# 1U router for cell sites

**Who needs it and why**
- Mobile operators are adding radios at small sites. They need a router that joins the radios to the backhaul fibre and passes on accurate time.
- It hangs in a shallow 19-inch rack or outdoor cabinet. Nobody can reach the rear or sides, but air can move freely in front and behind. Other equipment sits directly above and below.

**Connections, all usable from the front**
- 24 SFP28 ports (SFF-8432) and 4 QSFP28 ports (SFF-8663), for modules of up to 1.5 W and 4.5 W each.
- A latched SFP module holds against a 90 N pull, a QSFP module against 125 N.
- Three RJ45, one USB A and four SMB timing connections.
- Mains of 90 to 264 V AC through a C14 inlet, with the cord held in.
- A two-hole earth lug, M5, 15.9 mm apart.

**Service**
- Ships with one power supply. A second can be added, and either one replaced, while the router runs.
- Supplies come out by hand, without tools. The release needs at most 30 N.
- Full traffic continues with any one of the router's air movers stopped.

**Size, mass and power**
- 1U: under 44.45 mm high. The body passes a 450 mm rack opening. Rack holes are 465.1 mm apart across and 31.75 mm apart in height.
- At most 270 mm deep behind the rack rails, which carry it at the front only.
- At most 6 kg, so that one person can hold it while fixing it.
- At most 180 W, before optics and supply losses.

**Environment and safety**
- Air at the intake from -40 to +65 °C. The cabinet keeps out rain and dust.
- No 6 mm rod can reach moving parts from behind.
- Meets the usual telecom rules on electrical safety and radio emission.

**Business**
- 12,000 a year.
- A middle-priced product: cost matters, but a failed site visit costs more than a better part.

## Design

**Getting everything onto one face**

The front has to carry 28 optical ports, two supplies and the small connectors. Between the side walls I have 435.6 mm. A single row of ports would take 24 × 14.25 + 4 × 18.9 = 418 mm and leave 18 mm, so no supply would fit. The ports therefore go in two rows: three SFP cages of 2 × 4 and two QSFP cages of 2 × 1.

The SFP rows stand belly to belly. The lower modules go in upside down, and both rows' latches share the 6.55 mm band between them. With both rows upright, the lower latches would need their own room above the board. The band also carries air and the light pipes for the link lamps.

Each supply is a bought 50.5 × 40 × 200 mm module, and two bays take 120 mm of the face. That leaves a 315 mm panel for everything else. Ports and jacks fill 262 mm of it, so at most one 40 mm fan would fit beside them. The fans must go at the rear, where nobody can change them in the rack. I accept that and provide a spare fan's worth of flow instead.

Depth follows from the supply: 200 mm of module, then 43 mm for its card edge, socket and a small power board.

**Moving heat through a 1U box**

Neighbours close the top and bottom and the sides can't be relied on, so air goes from front to rear. Optics add 24 × 1.5 + 4 × 4.5 = 54 W. At the brief's limit that makes 234 W. Air at 65 °C weighs 1.04 kg/m³, so a 12 K rise needs 234 / (1.04 × 1007 × 12) = 0.0186 m³/s, or 19 l/s.

Six 40 × 28 mm fans stand at 50 mm pitch across the rear. I estimate 30 l/s with one stopped, allowing for some air running back through it. This has to be measured.

Air enters through 4.8 mm wide slots above and below the ports and through the band between the rows. Left alone, it would go round the heat sinks. A steel baffle behind them has windows only at the fins and 0.3 mm gaps at the walls, and a foam strip shuts the way under the board.

The packet chip gives off 45 W and the processor 17 W. Each gets an extruded aluminium sink, 110 × 80 × 31 mm, with 24 fins. One sink across both chips would have to lie flat on two packages of slightly different height, so I keep them separate. Four springs press each sink down. A spring of 0.7 mm wire with five coils gives 1.9 N/mm, and 7 mm of squeeze gives 13 N, so 53 N per sink. The 25 mm square pad, 0.5 mm thick at 6 W/mK, costs 45 × 0.0005 / (6 × 0.000625) = 6 K under the packet chip. Standoffs beside each chip carry the board against the springs.

The QSFP modules run hotter than the SFPs, so each has a small sink that rides on it through a window in the cage. The upper ones sit under bronze clips and the lower ones under bronze leaves.

The supplies cool themselves and blow out through a fine vent. A short divider behind the bays, and a blank in the empty bay, keep that air from circling back.

**What people pull on**

An SFP module's post drops into a hole in a spring tongue. Beside the hole two limbs of 1.2 × 0.25 mm remain, so 90 N gives 90 / 0.6 = 150 MPa. The tongue belongs to a plate whose three tabs a side pass the pull to the cage walls. If they share evenly, they bear at 45 / (3 × 0.25 × 0.25) = 240 MPa. Nickel silver should stand that, but the sharing needs a pull test.

A QSFP module is held by two flaps that work as struts, 8 × 3.2 × 0.25 mm. In stainless steel each buckles at π² × 193,000 × 0.00417 / 8² = 124 N, against 62.5 N asked. Nickel silver would manage only about 80 N, so this shell is half-hard 304; the other cage pieces are nickel silver.

The supply slides in a steel bay. A 3 mm high blade in the floor runs in a groove under the module and stops an inverted one 22 mm in. A spring strip, 10 × 0.8 mm, carries the catch. To clear the wall the catch moves 1.2 mm, which takes about 3 N at the thumb pad. A wire bail holds the mains cord.

**A light case hung by its front edge**

The base is one sheet with floor, sides and rear wall; the cover closes the top and laps over the rear. Both are 1 mm galvanised steel and weigh about 2 kg together. At 1.5 mm they would add 1 kg and leave nothing in hand under the 6 kg limit.

The rack ears are 2 mm steel. With 6 kg acting 120 mm behind the rails, each ear takes 3.5 N·m, or 111 N at each of two holes 31.75 mm apart. Over the 10 mm from hole to bend, on half the ear's height, that is about 80 MPa with an even share.

For radio noise, the rear openings are honeycombs of small cells, dimples close the play between base and cover, and a conductive foam gasket round the ports is squeezed from 3 to 2.1 mm.

**Making 12,000**

The base has six grilles and a vent of some 300 cells. I punch it on a turret and fold it on a brake, which spares a very large die; it asks for webs no thinner than the sheet. Cover, panel, bays, ears and baffle are stamped. The cage pieces run in progressive dies: there are 24 latch plates in each router. Heat sinks are sawn from extrusion, light pipes moulded, and foam and film cut on steel-rule dies. Base, cover, panel and ears are deburred along all their edges before anything is fitted to them, which costs one more operation on each. Left as cut under the powder, the edges could cut whoever holds the router up to the rack. Case parts are powder coated, with threads, seams and earth points masked.

Fans, supply, chips, connectors, jacks and fasteners are bought. Heavy copper on the power board joins both bays at 12 V, and eight 16 AWG wires take it to the main board.

**Order of assembly**

1. Fit standoffs, nuts and corner rivets to the base; weld in bays and divider; coat; stick in film and foam.
2. Build each cage round its connectors and press it into the main board. Add upper sinks, clips, light pipes and gasket.
3. Screw down both boards, then the heat sinks and the baffle.
4. Slide the panel over the ports from the front. Fit the fans and plug in the leads.
5. Lower the cover 6 mm behind its place, push it forward and screw it down. Add ears, earth screws, blank and supply.

**Against the brief**

- Port and connector counts, C14 inlet with cord bail, supply specified for 90 to 264 V AC, screws for the earth lug: met. Fit with standard gauges is to be tested.
- Module pull, 90 and 125 N: the latches pass by calculation; the whole path to the board is to be tested.
- Supplies: toolless, from the front, release about 3 N of the 30 N allowed: met. Adding the second one takes a screwdriver, for the blank's screw. Live replacement is to be tested.
- One air mover stopped: to be tested, on an estimate of 30 l/s against 19. The supply's own fan has no spare unless a second supply is fitted, so as shipped, with one, this is missed. Question to the buyer: may the router ship with two? Either is rated at 250 W against the 234 W needed, but its maker must still confirm that in 65 °C air, or I need a stronger one; the second adds its price and 0.6 kg, which makes about 5.7 kg.
- Height 43.6 mm, under 44.45 mm: met. Width 447.8 mm over the ear screws, for a 450 mm opening: met. Rack holes 465.1 mm apart across and 31.75 mm in height: met. Depth behind the rails 244 mm of 270 mm, over the rear studs: met.
- Carried at the front only: about 80 MPa in the ears with an even share; to be tested with 6 kg.
- Mass: about 5.1 kg, or 5.7 kg with two supplies, estimated; to be weighed both ways.
- Power: 150 W at most before optics, of which the fans take 65 W and the two chips 62 W; to be measured.
- -40 to +65 °C: to be tested. I estimate 96 °C inside the packet chip and 82 °C at a 4.5 W QSFP, which calls for industrial-grade optics.
- 6 mm rod: met; the fan grille's cells are 4 mm across flats.
- Safety and radio emission: to be tested.
- Cost: not costed.

The weak spots are my own trades. A dead fan means taking the whole router out in the end. The fast signal lanes and memory buses on the main board still have to be laid out.

**A lone supply fan**

The model that follows has no second supply. This holds up its release until the buyer has answered.

design.py (build123d, millimetres) builds the pieces and their assembly, and ends with product, the parts list, where each made piece names the folder of its shop programs. Its other words: bodies: what moves as one, the first standing still; joins: how the copies of a body hold; joints: a tree, each at 0 in the pose drawn; after: joints that move first; stops: copies that meet at the end of a range; cables: drawn only; order: each copy with the way it comes from, and how far; show: about six seconds of the product at work; comes_out: pulls right out; slack: loose by nature, but captive; flexes: a piece that bends as the hinge; limbs: a latch, tab or flap that bends as part of its piece; yearly: how many are made in a year; spec: the ratings, loads, sizes and flows of such a product; tools: tool points with their payload. Part 1 of 2:

FILE: design.py
"""1U cell site router: 24 SFP28 and 4 QSFP28 ports, two supply bays, six built-in fans.

The rear wall's outer face is y = 0; ports and supplies face +y.
"""
from math import cos, radians, sin, sqrt
from types import SimpleNamespace

from build123d import *
from build123d.topology import SkipClean


# Case
WIDTH, HEIGHT = 440, 43.6
DEPTH = 243  # rear wall to front face
T, BEND_R = 1, 0.8
BEND = T + BEND_R  # outside radius
RELIEF = BEND + T / 2
MID_Z = HEIGHT / 2
PLAY, DIMPLE_D = 0.2, 3  # between sheets that nest, and the dimples that bridge it
SIDE_X = WIDTH / 2 - T - PLAY  # outside of the base
INNER_X = SIDE_X - T
WALL_Z, CEILING_Z = HEIGHT - BEND, HEIGHT - T
COLLAR_H = {3: 1.1}  # tapped collars, by thread
CLINCH_NUTS = {4: (5.4, 7.9), 5: (6.4, 8.7)}  # shank and body, by thread
SINK_DEPTH, FLAT_HEAD_H = 0.7, 0.8  # countersinks, and the undercut heads in them

# Rear wall
FAN, FAN_DEPTH, FAN_HOLES, FAN_PITCH = 40, 28, 32, 50
FAN_XS = [-187.2 + i * FAN_PITCH for i in range(6)]
HUB_D, HUB_Y, LEAD_ANGLE = 23, 0.5, 22
GRILLE_D, GRILLE_H, GRILLE_DIAGONAL, GRILLE_PITCH = 39.2, 36, 36.8, 5
GRILLE_CELL = GRILLE_PITCH - T
VENT_X, VENT_Z, VENT_PITCH, VENT_CELL, VENT_COLUMNS, VENT_ROWS = 102.6, 35.7, 3.6, 2.6, 29, 11
NOTCH_W, NOTCH_SPAN = 1.6, 8.5  # bend reliefs beside the fan screws
CORNER_X, CORNER_Z, CORNER_TAB_H = 212.5, 15.5, 18
RIVET_HEAD, RIVET_BORE, TAB_GAP = 5.2, 3.3, 0.1  # hollow rivets in the rear corners
RIVET_D = RIVET_HEAD - 2 * SINK_DEPTH
PILOT_X, PILOT_Z = 214.6, 34.6

# Cover lip
LIP_Z, SKIRT_Z, LIP_END_X, LIP_R = 29.4, 27.7, 208, 3
SCALLOP_D, SCALLOP_H = 39.6, 37
LIP_CUT_X, LIP_CUT_Z = 100.7, 37
LIP_TAB_X, LIP_TAB_W, LIP_TAB_Z = 162, 9, 31.7
LIP_SCREW_Z, LOW_STUD_Z = 37.2, 6.8
STUD_D, STUD_H = 5, 2
STUD_SHANK, STUD_TIGHT, STUD_L = 3, 0.04, 3
SKIRT_END_Y, FLANGE = 195, 12

# Ears, to the 19-inch rack (EIA-310)
RACK_W, RACK_HOLES_X, RACK_HOLES_Z = 482.6, 465.1, 31.75
EAR_T, EAR_R, EAR_L = 2, 1.6, 47
EAR_SCREWS = [(y, z) for y in (-39, -19) for z in (-10, 10)]
EARTH_X, EARTH_PITCH, WASHER_T = -209.5, 15.9, 0.6  # two-hole M5 lug on the front

# Supply bays
PSU_W, PSU_H, PSU_L, CARD_W, CARD_L = 50.5, 40, 200, 36, 11
BAY_W, BAY_PITCH = PSU_W + 0.5, 60
BAY_X = INNER_X - 2 * BAY_PITCH  # outside of the first bay
BAY_XS = [BAY_X + T + BAY_W / 2 + i * BAY_PITCH for i in range(2)]
BAY_EDGE = BAY_PITCH - T - BAY_W / 2 - 0.3  # middle of a bay to the edge of its flanges, clear of the next wall
BAY_SCREW_X, BAY_TAB_Y = BAY_EDGE - 2.8, -10
BAY_PEGS, BAY_PEG_H = (-45, -175), 0.6  # dimples in the base locate the bays for welding
KEY_X, KEY_Y, KEY_L, KEY_H = -15, -27, 10, 3  # a blade in the floor runs in a groove under the supply
CARD_Z, CARD_LIFT, CATCH_Y = 11, 0.25, -12  # the socket lies high, since the supply can only rise in its bay
LATCH_L, LATCH_W, LATCH_T, LATCH_TURN, THUMB_Y = 50, 10, 0.8, 3, 6
LATCH_X = PSU_W / 2 - LATCH_T / 2
PSU_R, INLET_X, HANDLE_X = 1.2, 7, -14  # the plug stands clear of the next supply's latch
FINGER_Y, FINGER_T, FINGER_PRELOAD = -15, 0.1, 0.2  # drawn unbent, this far into bay and cover
BAIL_Y, BAIL_Z, BAIL_L, BAIL_D = 3, 19, 45, 1.5
GROMMET_Y, GROMMET_Z, GROMMET_D = 20, 28, 22  # the harness's plugs pass the bare hole

# Boards
BOARD_Z, BOARD_T, POWER_T, BOARD_R, MOUNT_D = 5, 2, 1.6, 2, 3.2
TOP_Z = BOARD_Z + BOARD_T
BOARD_BOX, POWER_BOX = (-212, 95, 34, 238), (102, 213, 4, 40)
CHIPS = [(-100, 125), (30, 125)]  # packet chip, processor
BOARD_SCREWS = [(-205, 40), (-62, 40), (80, 40), (-74, 175), (-14, 175), (-192, 220), (76, 208)]
BOARD_SCREWS += [(x, y + v) for x, y in CHIPS for v in (-24, 24)]  # these carry the board against the sink springs
BOARD_NUTS, NUT_D = [(x, 224) for x in (-133.5, -73.75, -14.25, 46)], 5.5  # soldered under the port edge, screwed from below
POWER_SCREWS = [(108, 10), (207, 10), (154.5, 33)]
BAFFLE_Y, BAFFLE_GAP, BAFFLE_FEET = 83.6, 0.3, [(x, 76) for x in (-203, -35, 88)]
SEAL_W, SEAL_T = 6, 5  # foam under the board, drawn unsqueezed
CHIP_H, PAD_T, PAD_W = 3, 0.5, 25
CONVERTER_Y, CONVERTER_H = 61.4, 5
CONVERTERS = [(-100, 18, 16), (-50, 12, 11)]  # x, width and length of the core and port converters
FAN_PLUGS = [(x, 40) for x in FAN_XS]
POWER_PLUGS, SIGNAL_PLUGS = [(84, 56), (126, 13)], [(63, 60), (150, 22)]  # main board, power board
FAN_PLUG_H, POWER_PLUG_H, SIGNAL_PLUG_H = 13, 20, 8
SOCKET_Y = 33
DRIVE_AT, DRIVE_L, DRIVE_Z = (89, 179), 42, 3  # M.2 2242
DRIVE_SCREW = (DRIVE_AT[0] - DRIVE_L, DRIVE_AT[1])

# Heat sinks
SINK_W, SINK_L, SINK_BASE, SINK_H = 110, 80, 6, 31
FINS, FIN_T, FIN_PITCH = 24, 1.2, 3.8
SMALL_SINK_W, SMALL_SINK_L, SMALL_SINK_BASE, SMALL_SINK_H, SMALL_SINK_FINS = 22, 16, 2, 13, 6
SINK_Z = TOP_Z + CHIP_H + PAD_T
SINK_HOLES, SINK_HOLE_D = [(x, y) for x in (-49, 49) for y in (-32, 32)], 5
SINK_SCREWS = [(x + u, y + v) for x, y in CHIPS for u, v in SINK_HOLES]
SPRING_D, SPRING_WIRE, SPRING_FITTED, SPRING_FREE = 7, 0.7, 9, 16
SHOULDER_L = CHIP_H + PAD_T + SINK_BASE + SPRING_FITTED
STANDOFFS = BOARD_SCREWS + BAFFLE_FEET + SINK_SCREWS + POWER_SCREWS

# Cages, to SFF-8432 (SFP28) and SFF-8663 (QSFP28); depths count from the mouth
MOUTH_Y, CAGE_T, SPINE, PIN_D, PIN_W = DEPTH + 1, 0.25, 12, 1, 1.15
SFP = SimpleNamespace(xs=(15.5, -44, -103.5), columns=4, w=14, h=8.95, deep=48.8, plug_at=38.4, plug=(11.2, 9.2, 5.4), slot=(9.4, 6, 1.3), card_z=3.35,
                      row=16, duct=6.8)
QSFP = SimpleNamespace(xs=(-144.5, -170.5), columns=1, w=18.65, h=8.8, deep=57.4, plug_at=44.1, plug=(18.2, 12.8, 5.35), slot=(16.6, 6.5, 1.2), card_z=3.5,
                       row=17.8, duct=17)
HOST_Z, SLOT_LEAD = CAGE_T - 0.6, 0.3  # a connector's heights count from the standards' host board, 0.6 under the port's floor
for cage in (SFP, QSFP):
    cage.pitch = cage.w + CAGE_T
    cage.half = cage.columns * cage.pitch / 2  # to the middle of a side wall
    cage.low = cage.h + 2 * CAGE_T  # the band between the rows, through which air passes, runs from low to row
    cage.band, cage.middle, cage.top = cage.row - cage.low, (cage.row + cage.low) / 2, cage.row + cage.low
    cage.length = cage.deep + SPINE + CAGE_T + 0.05
    cage.ports = [(i + 0.5) * cage.pitch - cage.half for i in range(cage.columns)]
    cage.walls = [x + cage.pitch / 2 for x in cage.ports[:-1]]
    cage.pins = (10, 34, 47, cage.deep + SPINE - 3)
SFP.rows = [Pos(0, 0, SFP.low) * Rot(0, 180, 0), Pos(0, 0, SFP.row)]  # belly to belly: both latches lie in the band
QSFP.rows = [Pos(), Pos(0, 0, QSFP.row)]
DECK_TABS = {side: [y + 2.5 * side for y in (10, 26, 42)] for side in (-1, 1)}  # staggered, to pass those of the next port
PARTITION_TABS, TAB_L, TAB_OUT, SLIT, WEB = (3, 26, 52), 3, 0.6, CAGE_T + 0.08, 0.4
FLOOR_EARS, FLOOR_EAR_W, FLOOR_BARB_Z = (14, 29), 6.5, 1.4
BARB_W, BARB_L, BARB_ANGLE, BARB_HOOK = 4, 1.2, 40, 0.65
TONGUE_W, TONGUE_L, TONGUE_RISE, TONGUE_LIP, TONGUE_ANGLE, TONGUE_TURN = 5.4, 16, 0.7, 1.6, 35, 5.3
POST_AT, POST_L, POST_PLAY = 2.5, 2.6, 0.3  # an SFP module's latch post
STOP_AT, STOP_W, STOP_L = 47, 10, 1.4 + CAGE_T / 2
FLAP_AT, FLAP_W, FLAP_L, FLAP_ANGLE = STOP_AT - 29.9, 3.2, 8, 5
UNDERCUT_W, UNDERCUT_TO, UNDERCUT_DROP = 15.4, STOP_AT + 4.3, 1.9  # under a QSFP connector's nose, for the module's lower shell
LINK_X, LINK_W, LED_ROOM = 4.9, 2, 1.2  # a light pipe for each SFP port runs through the band
LINK_Y = LINK_W / 2 + 0.05 - SFP.deep - SPINE
GATE_Z, GATE_WINDOW = SFP.middle / 2, (2.2, 3.2)  # the scar of its gate stands free in a window of the cage's rear wall

# A sink rides on each QSFP module: the upper under a clip that hooks behind two barbs, the lower under a leaf
RIDER_AT, RIDER_L, RIDER_BASE, RIDER_H, RIDER_FINS, RIDER_FIN_T, RIDER_PITCH = 26.8, 36, 1, 6.7, 8, 0.9, 2.3
RIDER_W = (RIDER_FINS - 1) * RIDER_PITCH + RIDER_FIN_T
FOOT_W, FOOT_H, FOOT_RAMP, RIDGE_H = 13, 0.85, 0.6, RIDER_H + 0.6
CLIP_W, CLIP_R, CLIP_PRELOAD = 12, 0.8, 0.3  # drawn unbent, this far into the fins
CLIP_BARB_Z, LEAF_Z = QSFP.top - 4, QSFP.low + RIDGE_H - CLIP_PRELOAD

# Other ports and the front panel
JACK_XS, JACK_W, JACK_H, JACK_L = (75.5, 56), 17, 26, 26
COAX_XS, COAX_ZS, COAX_W, COAX_D = (-187.5, -197.5), (7, 18), 9, 6.2
PIPE_XS = (92, sum(QSFP.xs) / 2)  # status lamps, link lamps of the QSFP ports
PIPE_W, PIPE_ZS, LED_YS, PEG_YS = 2.5, (5, 11, 17, 23), (228, 222, 216, 210), (233.5, 204)
RESET_X, RESET_Z, PEG_D = 87.3, 0.8, 2
PANEL_SCREW_XS, PANEL_SCREW_Y, PANEL_END = (-207, -125, -54, 17, 88), DEPTH - 7, BAY_X - 0.5
PORT_GAP, FILM_T = 0.4, 0.5
PORT_FACES = [(c.xs[-1] - c.half, c.xs[0] + c.half, c.top) for c in (SFP, QSFP)] + [(JACK_XS[1] - JACK_W / 2, JACK_XS[0] + JACK_W / 2, JACK_H)]
INTAKE_W, INTAKE_BAR_Z = 4.8, 37.4
INTAKE_XS = [-199 + i * (INTAKE_W + T) for i in range(51)]
GASKET_T, GASKET_SQUEEZE, GASKET_RIM, GASKET_END = 3, 0.9, 1.6, 2.2
GASKET_Y = DEPTH - T - GASKET_T + GASKET_SQUEEZE  # its rear face; it is drawn unsqueezed
LUG_W, LUG_L, LUG_Z, LUG_Y = 1.6, 1.2, 1.7, GASKET_Y - T - MOUTH_Y  # on cages and jacks, behind the gasket's retainer

ON, UNDER = (Align.CENTER, Align.CENTER, Align.MIN), (Align.CENTER, Align.CENTER, Align.MAX)
CUT = Mode.SUBTRACT
DOWN, REARWARD, FORWARD = Rot(180, 0, 0), Rot(90, 0, 0), Rot(-90, 0, 0)

# Seats: on the outer face, z pointing out of the case
GAP_XS = [x + FAN_PITCH / 2 for x in FAN_XS]
LIP_SEATS = [Pos(x, -T, LIP_SCREW_Z) * REARWARD for x in GAP_XS[::2] + [LIP_TAB_X]]
LIP_STUDS = [Pos(x, -T, LIP_SCREW_Z) * REARWARD for x in GAP_XS[1::2]]
LOW_STUD = Pos(GAP_XS[3], 0, LOW_STUD_Z) * REARWARD
FAN_SEATS = [Pos(x + s * FAN_HOLES / 2, 0, MID_Z - s * FAN_HOLES / 2) * REARWARD for x in FAN_XS for s in (1, -1)]
PILOT_SEATS = [Pos(s * PILOT_X, -T, PILOT_Z) * REARWARD for s in (-1, 1)]
CORNER_SEATS = [Pos(s * CORNER_X, 0, CORNER_Z) * REARWARD for s in (-1, 1)]
SKIRT_SEATS = [Pos(s * WIDTH / 2, y, 35) * Rot(0, s * 90, 0) for s in (-1, 1) for y in (25, 160)]
TOP_SEATS = [Pos(x, PANEL_SCREW_Y, HEIGHT) for x in PANEL_SCREW_XS]
BAY_SEATS = [Pos(x + BAY_SCREW_X, DEPTH + BAY_TAB_Y, HEIGHT) for x in BAY_XS]
FLOOR_SEATS = [Pos(x, PANEL_SCREW_Y, 0) * DOWN for x in PANEL_SCREW_XS]
NUT_SEATS = [Pos(x, y, 0) * DOWN for x, y in BOARD_NUTS]
END_SEAT = Pos(-SIDE_X, PANEL_SCREW_Y, MID_Z) * Rot(0, -90, 0)
EAR_SEATS = [Pos(s * SIDE_X, DEPTH + y, MID_Z + z) * Rot(0, s * 90, 0) for s in (-1, 1) for y, z in EAR_SCREWS]
EARTH_SEATS = [Pos(EARTH_X, DEPTH, MID_Z + s * EARTH_PITCH / 2) * FORWARD for s in (-1, 1)]
BLANK_SEAT = Pos(BAY_SCREW_X, 0, MID_Z) * FORWARD
KEY_ROOT = Pos(KEY_X, KEY_Y, 1.5 * T) * Rot(0, 0, 90)


def behind(seats, depth):
    return [seat * Pos(0, 0, -depth) for seat in seats]


# Each of these stands on the outer face of the sheet that it is formed in
BASE_COLLARS = {3: behind(LIP_SEATS, T) + behind(SKIRT_SEATS, T + PLAY)}
BASE_SINKS = {6: FAN_SEATS, 5.5: FLOOR_SEATS + NUT_SEATS + [END_SEAT], RIVET_HEAD: CORNER_SEATS}
BASE_DIMPLES = {PLAY: [Pos(s * SIDE_X, y, 35) * Rot(0, s * 90, 0) for s in (-1, 1) for y in range(16, SKIRT_END_Y, 17)],
                BAY_PEG_H: [Pos(x, DEPTH + y, T) for x in BAY_XS for y in BAY_PEGS]}
COVER_SINKS = {5.5: LIP_SEATS + SKIRT_SEATS + TOP_SEATS + BAY_SEATS, 4.8: PILOT_SEATS}
PANEL_COLLARS = {3: behind(TOP_SEATS + FLOOR_SEATS + [END_SEAT], T)}
BAY_COLLARS = {3: [BLANK_SEAT, Pos(BAY_SCREW_X, BAY_TAB_Y, CEILING_Z)]}
BLANK_DIMPLES = {PLAY: [Pos(x, -7) * face for x in (-18, -6, 6, 18) for face in (Pos(0, 0, 2 * T + PLAY) * DOWN, Pos(0, 0, CEILING_Z - PLAY))]}


# ---------------------------------------------------------------- features

def block(x0, x1, y0, y1, z0, z1, mode=Mode.ADD):
    with Locations(((x0 + x1) / 2, (y0 + y1) / 2, (z0 + z1) / 2)):
        Box(abs(x1 - x0), abs(y1 - y0), abs(z1 - z0), mode=mode)


def patch(u0, u1, v0, v1, mode=Mode.ADD):
    with Locations(((u0 + u1) / 2, (v0 + v1) / 2)):
        Rectangle(abs(u1 - u0), abs(v1 - v0), mode=mode)


def folded(plane, start, end, points, t=T, r=BEND_R):
    """Sheet bent along a middle line in the plane, from start to end along the plane's normal."""
    with BuildPart() as sheet:
        with BuildSketch(plane.offset(start)):
            with BuildLine():
                FilletPolyline(*points, radius=r + t / 2)
            trace(line_width=t)
        extrude(amount=end - start)
    return sheet.part


def holes(seats, d, depth=T):
    with Locations(*seats):
        Cylinder(d / 2, depth, align=UNDER, mode=CUT)


def collars(table):
    for d, seats in table.items():
        with Locations(*seats):
            Cylinder((d + T) / 2, T + COLLAR_H[d], align=UNDER)
        holes(seats, d, T + COLLAR_H[d])


def countersinks(table):
    for d, seats in table.items():
        with Locations(*seats):
            Cone(d / 2 - SINK_DEPTH, d / 2, SINK_DEPTH, align=UNDER, mode=CUT)
        holes(seats, d - 2 * SINK_DEPTH)


def dimples(table):
    for h, seats in table.items():
        for places, mode in ((seats, Mode.ADD), (behind(seats, T), CUT)):
            with Locations(*places):
                Cone(DIMPLE_D / 2 + h, DIMPLE_D / 2, h, align=ON, mode=mode)


def lance(root, w, length, angle, t=CAGE_T):
    """A tab of a strip, turned up about the root's x axis."""
    with Locations(root):
        block(-w / 2, w / 2, 0, length, -t / 2, t / 2, CUT)
    with Locations(root * Rot(angle, 0, 0)):
        block(-w / 2, w / 2, -t / 4, length, -t / 2, t / 2)


def grille():
    """Honeycomb over one fan; the rim cells open out to a circle with flats."""
    step = GRILLE_PITCH * sqrt(3) / 2
    cells = [Vector(i * step, j * GRILLE_PITCH / 2) for i in range(-4, 5) for j in range(-7, 8) if (i + j) % 2 == 0]
    cells = [c for c in cells if c.length < GRILLE_D / 2 + 0.5]
    rim = [Vector(s * (4 * step + 1.5), j * GRILLE_PITCH) for s in (-1, 1) for j in (-1, 0, 1)]
    rim += [Vector(s * (2 * step + 1), v * (3 * GRILLE_PITCH + sqrt(3))) for s in (-1, 1) for v in (-1, 1)]
    with BuildSketch() as sketch:
        with Locations(*cells, *rim):
            RegularPolygon(GRILLE_CELL / 2, 6, major_radius=False)
        Circle(GRILLE_D / 2, mode=Mode.INTERSECT)
        Rectangle(GRILLE_D, GRILLE_H, mode=Mode.INTERSECT)
        with PolarLocations(GRILLE_DIAGONAL / 2 + 1, 4, 45):
            Rectangle(2, 5.5, mode=CUT)
    return sketch.sketch


def vent():
    """Fine honeycomb behind the supplies; its edge cells are squared off."""
    rows = [VENT_Z - j * VENT_PITCH * sqrt(3) / 2 for j in range(VENT_ROWS)]
    cells = [(VENT_X + (i + (j + 1) % 2 / 2) * VENT_PITCH, z) for j, z in enumerate(rows) for i in range(VENT_COLUMNS)]
    left, right, tip = VENT_X, VENT_X + (VENT_COLUMNS - 0.5) * VENT_PITCH, VENT_CELL / sqrt(3)
    with BuildSketch() as sketch:
        with Locations(*[(x, z) for x, z in cells if abs(x - LIP_TAB_X) > 5 or z < LIP_TAB_Z]):
            RegularPolygon(VENT_CELL / 2, 6, major_radius=False, rotation=30)
        with Locations(*[(left - 0.5, z) for z in rows[1::2]], *[(right + 0.5, z) for z in rows[::2]]):
            Rectangle(1, 2 * tip)
        patch(left - 1, right + 1, rows[-1] - tip / 2, HEIGHT, Mode.INTERSECT)
    return sketch.sketch


# ---------------------------------------------------------------- case

def make_base():
    x, tab_y = SIDE_X - T / 2, 1.5 * T + TAB_GAP
    tab_z = (CORNER_Z - CORNER_TAB_H / 2, CORNER_Z + CORNER_TAB_H / 2)
    with BuildPart() as base:
        add(folded(Plane.XZ, -DEPTH, -RELIEF, [(-x, WALL_Z), (-x, T / 2), (x, T / 2), (x, WALL_Z)]))
        add(folded(Plane.YZ, RELIEF - SIDE_X, SIDE_X - RELIEF, [(T / 2, WALL_Z), (T / 2, T / 2), (FLANGE, T / 2)]))
        block(0.5 - INNER_X, INNER_X - 0.5, 0, T, RELIEF, WALL_Z)
        for s in (-1, 1):  # each side wall folds a tab behind the rear wall
            block(s * INNER_X, s * SIDE_X, 0, RELIEF, RELIEF, WALL_Z)
            block(s * INNER_X, s * SIDE_X, 0, RELIEF + tab_y - T / 2, tab_z[0] - 1.5, tab_z[1] + 1.5, CUT)
            add(folded(Plane.XY, *tab_z, [(s * x, FLANGE), (s * x, tab_y), (s * LIP_END_X, tab_y)]))
        with Locations(*[(x + s * FAN_HOLES / 2, 0) for x in FAN_XS for s in (-1, 1)]), GridLocations(NOTCH_SPAN, 0, 2, 1):
            block(-NOTCH_W / 2, NOTCH_W / 2, 0, RELIEF, 0, BEND, CUT)
        collars(BASE_COLLARS)
        countersinks(BASE_SINKS)
        dimples(BASE_DIMPLES)
        holes(behind(CORNER_SEATS, T), RIVET_D, 2 * T)
        holes(behind(PILOT_SEATS, T), 2.2)
        holes(behind(LIP_STUDS, T), STUD_SHANK + 0.4)
        holes([LOW_STUD], STUD_SHANK)
        holes(EAR_SEATS, CLINCH_NUTS[4][0])
        holes([Pos(x, y, T) for x, y in STANDOFFS], 4.2)
        with SkipClean():
            with BuildSketch(Plane.XZ.offset(T / 2)):
                with Locations(*[(x, MID_Z) for x in FAN_XS]):
                    add(grille())
                add(vent())
            extrude(amount=-2 * T, mode=CUT)
    return base.part

def make_cover():
    x, z = WIDTH / 2 - T / 2, HEIGHT - T / 2
    with BuildPart() as cover:
        add(folded(Plane.XZ, -SKIRT_END_Y, T - RELIEF, [(-x, SKIRT_Z), (-x, z), (x, z), (x, SKIRT_Z)]))
        add(folded(Plane.YZ, RELIEF - WIDTH / 2, WIDTH / 2 - RELIEF, [(-T / 2, HEIGHT - RELIEF), (-T / 2, z), (DEPTH, z)]))
        block(-SIDE_X, SIDE_X, SKIRT_END_Y + 1.5, DEPTH, CEILING_Z, HEIGHT)
        with BuildSketch(Plane.XZ) as lip:
            patch(-WIDTH / 2, WIDTH / 2, SKIRT_Z, HEIGHT - RELIEF)
            patch(-LIP_END_X, LIP_END_X, 0, LIP_Z, CUT)
            patch(LIP_CUT_X, LIP_END_X, 0, LIP_CUT_Z, CUT)
            with BuildSketch(mode=Mode.PRIVATE) as scallop:
                Circle(SCALLOP_D / 2)
                Rectangle(SCALLOP_D, SCALLOP_H, mode=Mode.INTERSECT)
            with Locations(*[(x, MID_Z) for x in FAN_XS]):
                add(scallop.sketch, mode=CUT)
            fillet([v for v in lip.vertices() if v.Y < LIP_Z + 0.1 and -LIP_END_X + 1 < v.X < LIP_END_X + 1], LIP_R)
            patch(LIP_TAB_X - LIP_TAB_W / 2, LIP_TAB_X + LIP_TAB_W / 2, LIP_TAB_Z, LIP_CUT_Z)
            fillet([v for v in lip.vertices() if v.Y < LIP_CUT_Z + 0.1 and (v.X < 0.1 - LIP_END_X or abs(v.X - LIP_TAB_X) < LIP_TAB_W)], 0.6)
        extrude(amount=T)
        countersinks(COVER_SINKS)
        holes(LIP_STUDS, STUD_SHANK)
    return cover.part


def make_stud():
    with BuildPart() as stud:
        Cylinder(STUD_D / 2, STUD_H, align=ON)
        fillet(stud.edges().sort_by(Axis.Z)[-1], 0.5)
        Cylinder((STUD_SHANK + STUD_TIGHT) / 2, STUD_L, align=UNDER)
        chamfer(stud.edges().sort_by(Axis.Z)[0], 0.4)
    return stud.part


def port_windows(gap, mode=Mode.ADD):
    for cage in (SFP, QSFP):
        with Locations(*[(x, TOP_Z + cage.top / 2) for x in cage.xs]):
            Rectangle(2 * (cage.half + gap) + CAGE_T, cage.top + 2 * gap, mode=mode)
    with Locations(*[(x, TOP_Z + JACK_H / 2) for x in JACK_XS]):
        Rectangle(JACK_W + 2 * gap, JACK_H + 2 * gap, mode=mode)
    with Locations(*[(x, TOP_Z + z) for x in COAX_XS for z in COAX_ZS]):
        Circle(COAX_D / 2 + gap, mode=mode)
    with Locations(*[(x, TOP_Z + z) for x in PIPE_XS for z in PIPE_ZS]):
        Rectangle(PIPE_W + 2 * PORT_GAP, PIPE_W + 2 * PORT_GAP, mode=mode)


def intake():
    """Three rows of air holes, one under the ports and two over them; the outer rows run on through the bends."""
    for x in INTAKE_XS:
        sill = max([top for x0, x1, top in PORT_FACES if x0 - INTAKE_W < x < x1 + INTAKE_W], default=SFP.top)
        for z0, z1 in ((0, TOP_Z - GASKET_RIM), (TOP_Z + sill + GASKET_RIM, INTAKE_BAR_Z), (INTAKE_BAR_Z + T, HEIGHT)):
            yield Pos(x, (z0 + z1) / 2) * Rectangle(INTAKE_W, z1 - z0)


def make_front_panel():
    left, right, y = -INNER_X, PANEL_END, DEPTH - T / 2
    low, high, back = 1.5 * T, CEILING_Z - T / 2, DEPTH - FLANGE
    air = list(intake())
    with BuildPart() as panel:
        add(folded(Plane.YZ, left + RELIEF, right - RELIEF, [(back, low), (y, low), (y, high), (back, high)]))
        add(folded(Plane.XY, T + RELIEF, CEILING_Z - RELIEF, [(left + T / 2, back), (left + T / 2, y), (right - T / 2, y), (right - T / 2, back)]))
        block(QSFP.xs[-1] - QSFP.half, QSFP.xs[0] + QSFP.half, back, PANEL_SCREW_Y, MID_Z, HEIGHT, CUT)  # clears the riding sinks
        with BuildSketch(Plane.XZ.offset(-DEPTH)):
            add(air)
            port_windows(PORT_GAP)
            with Locations((RESET_X, TOP_Z + RESET_Z)):
                Circle(1)
        extrude(amount=RELIEF, mode=CUT)
        holes(EARTH_SEATS, CLINCH_NUTS[5][0])
        collars(PANEL_COLLARS)
    return panel.part


def make_ear():
    with BuildPart() as ear:
        add(folded(Plane.XY, -MID_Z, MID_Z, [(EAR_T / 2, -EAR_L), (EAR_T / 2, -EAR_T / 2), (RACK_W / 2 - SIDE_X, -EAR_T / 2)], EAR_T, EAR_R))
        fillet(ear.edges().filter_by(Axis.Y).group_by(Axis.X)[-1] + ear.edges().filter_by(Axis.X).group_by(Axis.Y)[0], 3)
        with BuildSketch(Plane.XZ):
            with Locations((RACK_HOLES_X / 2 - SIDE_X, 0)), GridLocations(0, RACK_HOLES_Z, 1, 2):
                SlotOverall(9, 6.6)
        extrude(amount=EAR_T, mode=CUT)
        holes([Pos(EAR_T, y, z) * Rot(0, 90, 0) for y, z in EAR_SCREWS], 4.5, EAR_T)
    return ear.part


def make_bay():
    x, z, top, end = (BAY_W + T) / 2, 1.5 * T, CEILING_Z - T / 2, -PSU_L - T / 2
    with BuildPart() as bay:
        add(folded(Plane.XZ, 0, PSU_L - BEND, [(-x, CEILING_Z), (-x, z), (x, z), (x, CEILING_Z)]))
        add(folded(Plane.YZ, -18, 18, [(end + FLANGE, z), (end, z), (end, 7.5)]))  # end stop
        block(x + T / 2 - RELIEF, x + T, -RELIEF, 0, 0, HEIGHT, CUT)
        add(folded(Plane.XY, T + RELIEF, CEILING_Z, [(x, -FLANGE), (x, -T / 2), (BAY_EDGE, -T / 2)]))
        block(x - T, x + T, BAY_TAB_Y - FLANGE / 2 - T, BAY_TAB_Y + FLANGE / 2 + T, CEILING_Z - RELIEF, HEIGHT, CUT)
        add(folded(Plane.XZ, -BAY_TAB_Y - FLANGE / 2, FLANGE / 2 - BAY_TAB_Y, [(x, top - FLANGE), (x, top), (BAY_EDGE, top)]))  # the cover is screwed to this
        block(x - T, x + T, CATCH_Y - 7, CATCH_Y + 0.8, MID_Z - 4.5, MID_Z + 4.5, CUT)  # latch seat
        lance(KEY_ROOT, KEY_L, KEY_H + T / 2, 90, T)
        holes([Pos(0, y, 2 * T) for y in BAY_PEGS], DIMPLE_D + 2 * BAY_PEG_H + 0.1)
        collars(BAY_COLLARS)
    return bay.part


def make_blank():
    x, low, high, tab = BAY_W / 2 - 1, 2.5 * T + PLAY, CEILING_Z - T / 2 - PLAY, -BAY_W / 2 - 2.5
    with BuildPart() as blank:
        add(folded(Plane.YZ, -x, x, [(-FLANGE, low), (T / 2, low), (T / 2, high), (-FLANGE, high)]))
        block(-BAY_W / 2 - T, BAY_EDGE, 0, T, low + BEND, high - BEND)
        add(folded(Plane.XY, MID_Z - 10, MID_Z + 10, [(0, T / 2), (tab, T / 2), (tab, T + FLANGE)]))  # pull tab
        fillet(blank.edges().filter_by(Axis.X).group_by(Axis.Y)[-1], 3)
        dimples(BLANK_DIMPLES)
        holes(behind([BLANK_SEAT], -T), 3)  # tapped, to keep the screw captive
    return blank.part


def make_divider():
    x = BAY_X + T / 2
    with BuildPart() as divider:
        add(folded(Plane.XZ, PSU_L - DEPTH - BEND + 0.2, -2 * T, [(x, CEILING_Z), (x, 1.5 * T), (BAY_X - FLANGE, 1.5 * T)]))
        holes([Pos(BAY_X + T, GROMMET_Y, GROMMET_Z) * Rot(0, 90, 0)], GROMMET_D)
    return divider.part


def make_baffle():
    y, z = BAFFLE_Y + T / 2, TOP_Z + T / 2
    with BuildPart() as baffle:
        with BuildSketch(Plane.XZ.offset(-BAFFLE_Y)):
            patch(BAFFLE_GAP - INNER_X, BAY_X - BAFFLE_GAP, BOARD_Z, CEILING_Z - BAFFLE_GAP)
            patch(BOARD_BOX[0] - BAFFLE_GAP, BOARD_BOX[1] + BAFFLE_GAP, 0, TOP_Z + BAFFLE_GAP, CUT)
            with Locations(*[(x, TOP_Z) for x, _ in BAFFLE_FEET]):
                Rectangle(10 + 2 * T, 2 * RELIEF, mode=CUT)
            with Locations(*[(x, SINK_Z + (SINK_BASE + SINK_H - 1) / 2) for x, _ in CHIPS]):
                RectangleRounded((FINS - 1) * FIN_PITCH, SINK_H - SINK_BASE - 1, 2, mode=CUT)
        extrude(amount=-T)
        for x, foot in BAFFLE_FEET:
            add(folded(Plane.YZ, x - 5, x + 5, [(foot - 5, z), (y, z), (y, z + FLANGE)]))
        holes([Pos(x, y, TOP_Z + T) for x, y in BAFFLE_FEET], 3.4)
    return baffle.part


def make_floor_seal():
    """Shuts the way under the board, in line with the baffle."""
    with BuildPart() as seal:
        block(BAFFLE_GAP - INNER_X, BAY_X - BAFFLE_GAP, -SEAL_W / 2, SEAL_W / 2, 0, SEAL_T)
    return seal.part


def make_insulator():
    with BuildPart() as insulator:
        with BuildSketch() as film:
            patch(BOARD_BOX[0], BAY_X - FLANGE - 1, BOARD_BOX[2] - 2, DEPTH - FLANGE - 1)
            patch(0, BOARD_BOX[1] + 1, DEPTH - PSU_L + 4, DEPTH - FLANGE - 1)
            with Locations(*BOARD_SCREWS, *BAFFLE_FEET, *SINK_SCREWS):
                Circle(2.5, mode=CUT)
            with Locations(*BOARD_NUTS):
                Circle(NUT_D / 2 + 1, mode=CUT)
        extrude(amount=FILM_T)
    return insulator.part


def port_frame():
    for x0, x1, top in PORT_FACES:
        patch(x0 - GASKET_END, x1 + GASKET_END, TOP_Z - GASKET_RIM, TOP_Z + top + GASKET_RIM)


def make_retainer():
    """Lies on the lugs of cages and jacks; the panel squeezes the gasket against it."""
    with BuildPart() as retainer:
        with BuildSketch(Plane.XZ):
            port_frame()
            port_windows(0.1, CUT)
        extrude(amount=T)
    return retainer.part


def make_gasket():
    """Bonds every cage and jack to the panel; the coaxial jacks bear on it with their own faces."""
    with BuildPart() as gasket:
        with BuildSketch(Plane.XZ):
            port_frame()
            patch(COAX_XS[-1] - COAX_W / 2 - 0.5, QSFP.xs[-1], TOP_Z + COAX_ZS[0] - 5, TOP_Z + COAX_ZS[-1] + 5)
            port_windows(0, CUT)
        extrude(amount=-GASKET_T)
    return gasket.part


# ---------------------------------------------------------------- cages: origin under the middle of the mouth

def tails(cage):
    """Press-fit pins of an upright wall, in y and z."""
    with BuildSketch() as pins:
        with Locations(*[(-y, 0) for y in cage.pins]):
            Polygon((-PIN_W / 2, CAGE_T), (-PIN_W / 2, -1.5), (-0.25, -BOARD_T), (0.25, -BOARD_T), (PIN_W / 2, -1.5), (PIN_W / 2, CAGE_T), align=None)
        with Locations(*[(-y, -0.8) for y in cage.pins]):
            SlotOverall(1.3, 0.4, 90, mode=CUT)  # the eye that lets the pin give
    return pins.sketch


def wall_holes(cage):
    """Slits for the decks, and holes that let the air out of the band, in y and z."""
    with BuildSketch() as cuts:
        with Locations(*[(-y, z) for y in DECK_TABS[-1] + DECK_TABS[1] for z in (cage.low - CAGE_T / 2, cage.row + CAGE_T / 2)]):
            Rectangle(TAB_L + 0.1, SLIT)
        with Locations((6.5 - cage.deep, cage.middle)), GridLocations(4, cage.band / 2 - WEB, 3, 2):
            Rectangle(4 - 2 * WEB, cage.band / 2 - 2 * WEB)
    return cuts.sketch


def duct_grid(cage, height):
    """Air holes across the band of one column of ports."""
    count = round(cage.duct / 4)
    with BuildSketch() as grid:
        with GridLocations(cage.duct / count, height / 2, count, 2):
            Rectangle(cage.duct / count - WEB, height / 2 - WEB)
    return grid.sketch


def lugs(cage):
    y = LUG_Y - CAGE_T / 2
    roof = [Pos(x, y, cage.top - CAGE_T / 2) * Rot(0, 0, 180) for x in cage.ports]
    return roof + [Plane((s * cage.half, y, LUG_Z), (0, 0, s), (s, 0, 0)).location for s in (-1, 1)]


def barbs(cage):
    """Those for the floor's ears point up, those for a sink's clip down."""
    places = [(y, FLOOR_BARB_Z, 1) for y in FLOOR_EARS] + [(RIDER_AT, CLIP_BARB_Z, -1)] * (cage is QSFP)
    return [Plane((s * cage.half, -y, z), (0, way * s, 0), (s, 0, 0)).location for y, z, way in places for s in (-1, 1)]


def qsfp_flaps():
    root = -FLAP_AT + FLAP_L * cos(radians(FLAP_ANGLE))
    return [Plane((s * QSFP.half, root, z + QSFP.low / 2), (0, 0, -s), (-s, 0, 0)).location for s in (-1, 1) for z in (0, QSFP.row)]


def qsfp_stop(z):
    return Pos(0, -STOP_AT - CAGE_T / 2, z + CAGE_T / 2) * DOWN


def rider_window(mode=Mode.ADD):
    with Locations((0, -RIDER_AT)):
        Rectangle(FOOT_W + 0.4, RIDER_L + 0.4, mode=mode)


def make_shell(cage):
    x, z, end, corner = cage.half, cage.top - CAGE_T / 2, CAGE_T / 2 - cage.length, 2.5 * CAGE_T
    with BuildPart() as shell:
        add(folded(Plane.XZ, 0, -end - corner, [(-x, 0), (-x, z), (x, z), (x, 0)], CAGE_T, CAGE_T))
        add(folded(Plane.YZ, corner - x, x - corner, [(end + 5, z), (end, z), (end, 0.2)], CAGE_T, CAGE_T))
        with BuildSketch(Plane.YZ.offset(-x), Plane.YZ.offset(x)):
            add(tails(cage))
        extrude(amount=CAGE_T / 2, both=True)
        with BuildSketch(Plane.YZ):
            add(wall_holes(cage))
            with Locations(*[(-y, 0) for y in FLOOR_EARS]):
                Rectangle(FLOOR_EAR_W + 0.2, 5 * CAGE_T)
            if cage is QSFP:
                with Locations((-RIDER_AT, LEAF_Z + SLIT / 2 - 0.08)):
                    Rectangle(CLIP_W / 2 + 0.1, SLIT)
        extrude(amount=x + 1, both=True, mode=CUT)
        with BuildSketch(Plane.XY.offset(z)):
            if cage is QSFP:
                rider_window()
            else:
                with Locations(*[(x, -28) for x in cage.ports]), GridLocations(6, 6, 2, 5):
                    Circle(1.4)
                with Locations(*[(x, -y) for x in cage.walls for y in PARTITION_TABS]):
                    Rectangle(SLIT, TAB_L + 0.1)
        extrude(amount=CAGE_T, both=True, mode=CUT)
        with BuildSketch(Plane.XZ.offset(-end)):
            with Locations(*[(x, cage.middle) for x in cage.ports]):
                add(duct_grid(cage, cage.band + WEB))
            if cage is SFP:
                with Locations(*[(x, GATE_Z) for x in cage.ports]), GridLocations(2 * LINK_X, 0, 2, 1):
                    Rectangle(*GATE_WINDOW)
        extrude(amount=CAGE_T / 2, both=True, mode=CUT)
        for root in lugs(cage):
            lance(root, LUG_W, LUG_L, 90)
        for root in barbs(cage):
            lance(root, BARB_W, BARB_L, BARB_ANGLE)
        if cage is QSFP:
            for root in qsfp_flaps():
                lance(root, FLAP_W, FLAP_L, FLAP_ANGLE)
            lance(qsfp_stop(cage.top - CAGE_T), STOP_W, STOP_L, 90)
    return shell.part


def make_sfp_shell():
    return make_shell(SFP)


def make_qsfp_shell():
    return make_shell(QSFP)


def make_floor(cage):
    """Closes a cage from below; its ears snap over barbs on the shell."""
    x, z, hook = cage.half + CAGE_T, CAGE_T / 2, FLOOR_BARB_Z + BARB_HOOK
    with BuildPart() as floor:
        with BuildSketch():
            patch(CAGE_T - cage.half, cage.half - CAGE_T, -cage.plug_at, 0)
            for wall in cage.walls:
                for y, length in ((PARTITION_TABS[0], TAB_L), *[(y, PIN_W) for y in cage.pins]):
                    with Locations((wall, -y)):
                        Rectangle(SLIT, length + 0.1, mode=CUT)
        extrude(amount=CAGE_T)
        for y in FLOOR_EARS:
            add(folded(Plane.XZ, y - FLOOR_EAR_W / 2, y + FLOOR_EAR_W / 2, [(-x, hook + 1.2), (-x, z), (x, z), (x, hook + 1.2)], CAGE_T, CAGE_T))
            block(-x - 1, x + 1, -y - BARB_W / 2 - 0.2, -y + BARB_W / 2 + 0.2, 1.1, hook, CUT)
    return floor.part


def make_sfp_floor():
    return make_floor(SFP)


def make_qsfp_floor():
    return make_floor(QSFP)


def make_sfp_partition():
    """One whole blade, with tabs in floor and roof."""
    back, top = 0.3 - SFP.deep - SPINE, SFP.top - CAGE_T
    with BuildPart() as partition:
        with BuildSketch(Plane.YZ):
            patch(back, 0, 0, top)
            patch(-SFP.plug_at - 0.2, 0, 0, CAGE_T, CUT)
            add(tails(SFP))
            add(wall_holes(SFP), mode=CUT)
            with Locations((-PARTITION_TABS[0], CAGE_T), *[(-y, top) for y in PARTITION_TABS]):
                Rectangle(TAB_L, 2 * CAGE_T)
        extrude(amount=CAGE_T / 2, both=True)
    return partition.part


def deck(cage):
    """A plate beside the band, one port wide. Its tabs pass through the walls into the notches of the next."""
    with BuildSketch() as plate:
        patch(-cage.w / 2, cage.w / 2, 0.05 - cage.deep, 0)
        for side, ys in DECK_TABS.items():
            with Locations(*[(side * cage.w / 2, -y) for y in ys]):
                Rectangle(2 * TAB_OUT, TAB_L)
            with Locations(*[(-side * cage.w / 2, -y) for y in ys]):
                Rectangle(2 * (TAB_OUT - 0.1), TAB_L + 0.2, mode=CUT)
        with Locations((0, -29)), GridLocations(6, 6, 2, 3):
            Circle(1.4, mode=CUT)
    return plate.sketch


def band_flange(cage, left, right, way):
    """The front edge of a deck, folded up or down across the band."""
    y, z = -CAGE_T / 2, CAGE_T / 2
    block(left - CAGE_T, right + CAGE_T, -3 * CAGE_T, 0, 0, CAGE_T, CUT)
    add(folded(Plane.YZ, left, right, [(-2, z), (y, z), (y, z + way * (cage.band + z - 0.05))], CAGE_T, CAGE_T))


def make_sfp_latch_plate():
    """Carries one port's latch, set up into the port. Its flange shuts half of the band; that of the other row's plate shuts the rest."""
    z, a, side = CAGE_T / 2, radians(TONGUE_ANGLE), TONGUE_W / 2 + WEB
    crest, middle = z + TONGUE_RISE, -SFP.band / 2
    with BuildPart() as plate:
        with BuildSketch():
            add(deck(SFP))
            patch(-side, side, -TONGUE_L, 0, CUT)
        extrude(amount=CAGE_T)
        band_flange(SFP, -SFP.w / 2, -side, -1)
        block(-side, -0.05, -CAGE_T, 0, middle - 1.1, middle + 1.1)
        with BuildSketch(Plane.XZ), Locations((-LINK_X, middle)):
            Rectangle(LINK_W + 0.1, LINK_W + 0.1)
            with GridLocations(0, 4, 1, 2):
                Rectangle(2.6, 1)
        extrude(amount=CAGE_T, mode=CUT)
        add(folded(Plane.YZ, -TONGUE_W / 2, TONGUE_W / 2, [(-TONGUE_L - 1, z), (0.5 - TONGUE_L, z), (0, crest), (TONGUE_LIP * cos(a), crest - TONGUE_LIP * sin(a))], CAGE_T, CAGE_T))
        block(-1.5, 1.5, -POST_AT - POST_L - POST_PLAY, POST_PLAY - POST_AT, 0, 2, CUT)  # takes the module's latch post
    return plate.part

def make_qsfp_deck():
    with BuildPart() as plate:
        extrude(deck(QSFP), CAGE_T)
    return plate.part


def make_qsfp_roof():
    """Roof of the lower port, with its stop and the window for its sink; the flange lets air in to the fins."""
    with BuildPart() as roof:
        with BuildSketch():
            add(deck(QSFP))
            rider_window(CUT)
        extrude(amount=CAGE_T)
        band_flange(QSFP, -QSFP.w / 2, QSFP.w / 2, 1)
        with BuildSketch(Plane.XZ), Locations((0, CAGE_T + QSFP.band / 2 + 0.1)):
            add(duct_grid(QSFP, QSFP.band - 0.9))
        extrude(amount=CAGE_T, mode=CUT)
        lance(qsfp_stop(0), STOP_W, STOP_L, 90)
    return roof.part


def make_rider_clip():
    x, z, hook = QSFP.half + CAGE_T, QSFP.top + RIDGE_H - CLIP_PRELOAD + CAGE_T / 2, CLIP_BARB_Z - BARB_HOOK
    with BuildPart() as clip:
        add(folded(Plane.XZ, -CLIP_W / 2, CLIP_W / 2, [(-x, hook - 2), (-x, z), (x, z), (x, hook - 2)], CAGE_T, CLIP_R))
        block(-x - 1, x + 1, -BARB_W / 2 - 0.3, BARB_W / 2 + 0.3, hook, CLIP_BARB_Z + 1, CUT)
    return clip.part


def make_rider_leaf():
    with BuildPart() as leaf:
        with BuildSketch():
            RectangleRounded(QSFP.w - 0.1, CLIP_W, 0.5)
            Rectangle(QSFP.w + 2 * TAB_OUT, CLIP_W / 2)
        extrude(amount=CAGE_T)
    return leaf.part


def make_link_pipe():
    """The slanted face mirrors the light of the LED under its foot forward."""
    r, z = LINK_W / 2, SFP.middle
    with BuildPart() as pipe:
        with BuildSketch(Plane.YZ):
            Polygon((LINK_Y - r, LED_ROOM), (LINK_Y + r, LED_ROOM), (LINK_Y + r, z - r), (0.2, z - r), (0.2, z + r), (LINK_Y + r, z + r), (LINK_Y - r, z - r), align=None)
        extrude(amount=r, both=True)
    return pipe.part


def make_port_connector(cage):
    """The spine stands on the tails and fills the cage from wall to wall and up to the roof, so that one flat ram presses both in."""
    (w, length, h), (slot_w, slot_l, slot_h), back = cage.plug, cage.slot, -cage.deep - SPINE
    slot_z = HOST_Z + cage.card_z
    with BuildPart() as connector:
        block(0.05 - cage.w / 2, cage.w / 2 - 0.05, back, -cage.deep, 0, cage.top - CAGE_T)
        chamfer(connector.edges().group_by(Axis.Z)[-1], 0.5)
        block(-cage.duct / 2, cage.duct / 2, back, -cage.deep, cage.low, cage.row, CUT)
        with Locations(*cage.rows):
            block(-w / 2, w / 2, -cage.plug_at - length, -cage.plug_at, CAGE_T, HOST_Z + h)
            block(-w / 2, w / 2, -cage.deep, -cage.plug_at - length, CAGE_T, 1.5)
            block(-slot_w / 2, slot_w / 2, -cage.plug_at - slot_l, -cage.plug_at, slot_z - slot_h / 2, slot_z + slot_h / 2, CUT)
            if cage is QSFP:
                block(-UNDERCUT_W / 2, UNDERCUT_W / 2, -UNDERCUT_TO, -cage.plug_at, CAGE_T, slot_z - UNDERCUT_DROP, CUT)
        chamfer([edge for nose in connector.faces().group_by(Axis.Y)[-1] for edge in nose.inner_wires()[0].edges()], SLOT_LEAD)
        if cage is SFP:  # ways for the light pipes, and pockets for their LEDs
            r = LINK_W / 2 + 0.05
            with GridLocations(2 * LINK_X, 0, 2, 1):
                block(-r, r, back, -cage.deep, cage.middle - r, cage.middle + r, CUT)
                block(-r, r, back, LINK_Y + r, LED_ROOM, cage.middle, CUT)
                block(-0.7, 0.7, back, LINK_Y + 1.5, 0, LED_ROOM, CUT)
    return connector.part


# ---------------------------------------------------------------- boards and what stands on them

CAGE_PINS = [(x + u, MOUTH_Y - y) for cage in (SFP, QSFP) for x in cage.xs for u in (-cage.half, *cage.walls, cage.half) for y in cage.pins]
MAIN_HOLES = {MOUNT_D: BOARD_SCREWS + BAFFLE_FEET + SINK_SCREWS, PIN_D: CAGE_PINS, PEG_D: [(x, y) for x in PIPE_XS for y in PEG_YS]}
POWER_HOLES = {MOUNT_D: POWER_SCREWS}


def board_outline(box):
    with BuildSketch() as outline:
        patch(*box)
        fillet(outline.vertices(), BOARD_R)
    return outline.sketch


def make_board(outline, thickness, table):
    with BuildPart() as board:
        with BuildSketch():
            add(outline)
            for d, places in table.items():
                with Locations(*places):
                    Circle(d / 2, mode=CUT)
        extrude(amount=thickness)
    return board.part


def make_main_board():
    return make_board(board_outline(BOARD_BOX), BOARD_T, MAIN_HOLES)


def make_power_board():
    return make_board(board_outline(POWER_BOX), POWER_T, POWER_HOLES)


def sink_section(w=SINK_W, base=SINK_BASE, h=SINK_H, fins=FINS, fin_t=FIN_T, pitch=FIN_PITCH):
    with BuildSketch() as section:
        patch(-w / 2, w / 2, 0, base)
        with GridLocations(pitch, 0, fins, 1):
            patch(-fin_t / 2, fin_t / 2, base, h)
        fillet([v for v in section.vertices() if v.Y > base / 2], 0.4)
    return section.sketch


def rider_section():
    with BuildSketch() as section:
        add(sink_section(RIDER_W, RIDER_BASE, RIDER_H, RIDER_FINS, RIDER_FIN_T, RIDER_PITCH))
        patch(-FOOT_W / 2, FOOT_W / 2, -FOOT_H, 0)
        with Locations((0, RIDGE_H - 2)), GridLocations(RIDER_PITCH, 0, 2, 1):
            RectangleRounded(RIDER_FIN_T, 4, 0.4)  # clip or leaf bears on the middle fins alone
    return section.sketch


def make_riding_sink():
    with BuildPart() as sink:
        with BuildSketch(Plane.XZ):
            add(rider_section())
        extrude(amount=RIDER_L / 2, both=True)
        chamfer(sink.edges().filter_by(Axis.X).group_by(Axis.Z)[0], FOOT_RAMP)
    return sink.part


def make_heat_sink():
    with BuildPart() as sink:
        with BuildSketch(Plane.XZ):
            add(sink_section())
        extrude(amount=SINK_L / 2, both=True)
        holes([Pos(x, y, SINK_BASE) for x, y in SINK_HOLES], SINK_HOLE_D, SINK_BASE)
    return sink.part


def make_converter_sink():
    with BuildPart() as sink:
        with BuildSketch(Plane.XZ):
            add(sink_section(SMALL_SINK_W, SMALL_SINK_BASE, SMALL_SINK_H, SMALL_SINK_FINS))
        extrude(amount=SMALL_SINK_L / 2, both=True)
    return sink.part


def make_thermal_pad():
    with BuildPart() as pad:
        with BuildSketch():
            RectangleRounded(PAD_W, PAD_W, 1)
        extrude(amount=PAD_T)
    return pad.part


def make_spring():
    with BuildPart() as spring:
        Cylinder(SPRING_D / 2, SPRING_FITTED, align=ON)
        Hole(SPRING_D / 2 - SPRING_WIRE)
    return spring.part


def make_light_pipe(staked=True):
    face, tie = DEPTH, PEG_YS[0]
    with BuildPart() as pipe:
        for y, z in zip(LED_YS, PIPE_ZS):
            add(folded(Plane.YZ, -PIPE_W / 2, PIPE_W / 2, [(y, LED_ROOM), (y, z), (face, z)], PIPE_W, 2))
        with BuildSketch(Plane.YZ):
            patch(tie - 1.5, tie + 1.5, 0, PIPE_ZS[0] - 2)
            patch(PEG_YS[1] - 1.5, PEG_YS[1] + 1.5, 0, 8)
        extrude(amount=PIPE_W / 2, both=True)
        with BuildSketch(Plane.YZ):  # thin webs, so that next to no light crosses from pipe to pipe
            patch(tie - 0.6, tie + 0.6, 0, PIPE_ZS[-1])
            patch(PEG_YS[1], LED_YS[-1], 6, 8)
        extrude(amount=0.6, both=True)
        with Locations(*[(0, y) for y in PEG_YS]):
            Cylinder(PEG_D / 2 - 0.1, BOARD_T + (0 if staked else 3), align=UNDER)
        if staked:
            with Locations(*[(0, y, -BOARD_T) for y in PEG_YS]):
                Cylinder(1.55, 1, align=UNDER)
    return pipe.part


# ---------------------------------------------------------------- bought units

def make_fan_frame():
    """40 mm fan, holes on a 32 mm square; z runs from the outlet into the case."""
    with BuildPart() as frame:
        with BuildSketch():
            RectangleRounded(FAN, FAN, 2.5)
            Circle(FAN / 2 - 1, mode=CUT)
            with GridLocations(FAN_HOLES, FAN_HOLES, 2, 2):
                Circle(1.7, mode=CUT)
        extrude(amount=FAN_DEPTH)
        with BuildSketch(Plane.XY.offset(HUB_Y)):
            Circle(HUB_D / 2)
            with PolarLocations(15, 4, -LEAD_ANGLE - 16):
                Rectangle(9, 1.6)
        extrude(amount=3)
        with Locations(Rot(0, 0, -LEAD_ANGLE)):
            block(FAN / 2 - 2, FAN, -2.5, 2.5, 0, 2.5, CUT)  # way out for the leads
        with Locations((0, 0, HUB_Y + 3)):
            Cylinder(4, 16, align=ON)
            Cylinder(1.55, 16, align=ON, mode=CUT)
    return frame.part


def make_fan_rotor():
    top = FAN_DEPTH - 1.5
    with BuildPart() as blade:
        for z, turn in ((7, 0), (16, 22), (top - 1, 55)):
            with BuildSketch(Plane.XY.offset(z)), PolarLocations(14.4, 1, turn):
                Rectangle(8, 1.2)
        loft()
    with BuildPart() as rotor:
        with Locations((0, 0, top)):
            Cylinder(HUB_D / 2 - 0.5, top - 4.5, align=UNDER)
        with Locations((0, 0, HUB_Y + 19)):
            Cylinder(9, 16, align=UNDER, mode=CUT)
            Cylinder(1.5, 15, align=UNDER)
        with PolarLocations(0, 5):
            add(blade.part)
    return rotor.part


def make_fan_label():
    with BuildPart() as label:
        Cylinder(HUB_D / 2 - 0.5, 0.15, align=UNDER)
    return label.part


def make_supply():
    """Origin under the middle of its face."""
    z = CARD_Z - 2 * T
    with BuildPart() as supply:
        block(-PSU_W / 2, PSU_W / 2, -PSU_L, 0, 0, PSU_H)
        fillet(supply.edges().filter_by(Axis.Y), PSU_R)
        chamfer(supply.faces().sort_by(Axis.Y)[0].edges(), 1)
        block(-CARD_W / 2, CARD_W / 2, -PSU_L - CARD_L, -PSU_L, z - 0.8, z + 0.8)
        chamfer(supply.faces().sort_by(Axis.Y)[0].edges(), 0.4)
        block(PSU_W / 2 - 4.2, PSU_W / 2, -LATCH_L, 0, (PSU_H - LATCH_W) / 2 - 1, (PSU_H + LATCH_W) / 2 + 1, CUT)
        block(KEY_X - 1.3, KEY_X + 1.3, -PSU_L, KEY_Y + KEY_L, 0, KEY_H + 0.5, CUT)
        with Locations(*[(INLET_X, BAIL_Y, PSU_H / 2 + s * (BAIL_Z - 2)) for s in (-1, 1)]):  # eyes for the cord bail
            block(-2.5, 2.5, -BAIL_Y, 2.5, -0.6, 0.6)
            Cylinder(BAIL_D / 2 + 0.1, 1.2, mode=CUT)
        with BuildSketch(Plane.XZ):  # IEC 60320 C14, on its side
            with Locations((INLET_X, PSU_H / 2)):
                Polygon((-8.15, -12.125), (3.5, -12.125), (8.15, -7.5), (8.15, 7.5), (3.5, 12.125), (-8.15, 12.125), align=None)
        extrude(amount=17, mode=CUT)
        with Locations((INLET_X, -17, PSU_H / 2)):
            for x, z, length in ((-2, -7, 12), (-2, 7, 12), (2, 0, 15)):
                block(x - 2, x + 2, 0, length, z - 1, z + 1)
        with BuildSketch(Plane.XZ):  # its own air intake
            with Locations((HANDLE_X, PSU_H / 2)), GridLocations(12, 5, 2, 6):
                Rectangle(4, 4)
        extrude(amount=5, mode=CUT)
    return supply.part


def make_earth_spring():
    """Fingers round the supply's nose: they meet the bay before the card meets its socket, and shut the gap."""
    x, z, t = (PSU_W + FINGER_T) / 2, PSU_H + FINGER_T / 2, FINGER_T
    top = [(Pos(u, 0, z), CEILING_Z - 2 * T - PSU_H) for u in range(-20, 21, 8)]
    sides = [(Pos(s * x, 0, v) * Rot(0, s * 90, 0), (BAY_W - PSU_W) / 2) for s, vs in ((-1, (7, 15, 24, 33)), (1, (33,))) for v in vs]
    with BuildPart() as spring:
        add(folded(Plane.XZ, 6 - FINGER_Y, 8 - FINGER_Y, [(-x, 3), (-x, z), (x, z), (x, 28)], t, PSU_R))
        for place, gap in top + sides:
            add(place * folded(Plane.YZ, -2.5, 2.5, [(FINGER_Y - 7, 0), (FINGER_Y - 5, 0), (FINGER_Y, gap + FINGER_PRELOAD - t), (FINGER_Y + 5, 0)], t, 2))
    return spring.part
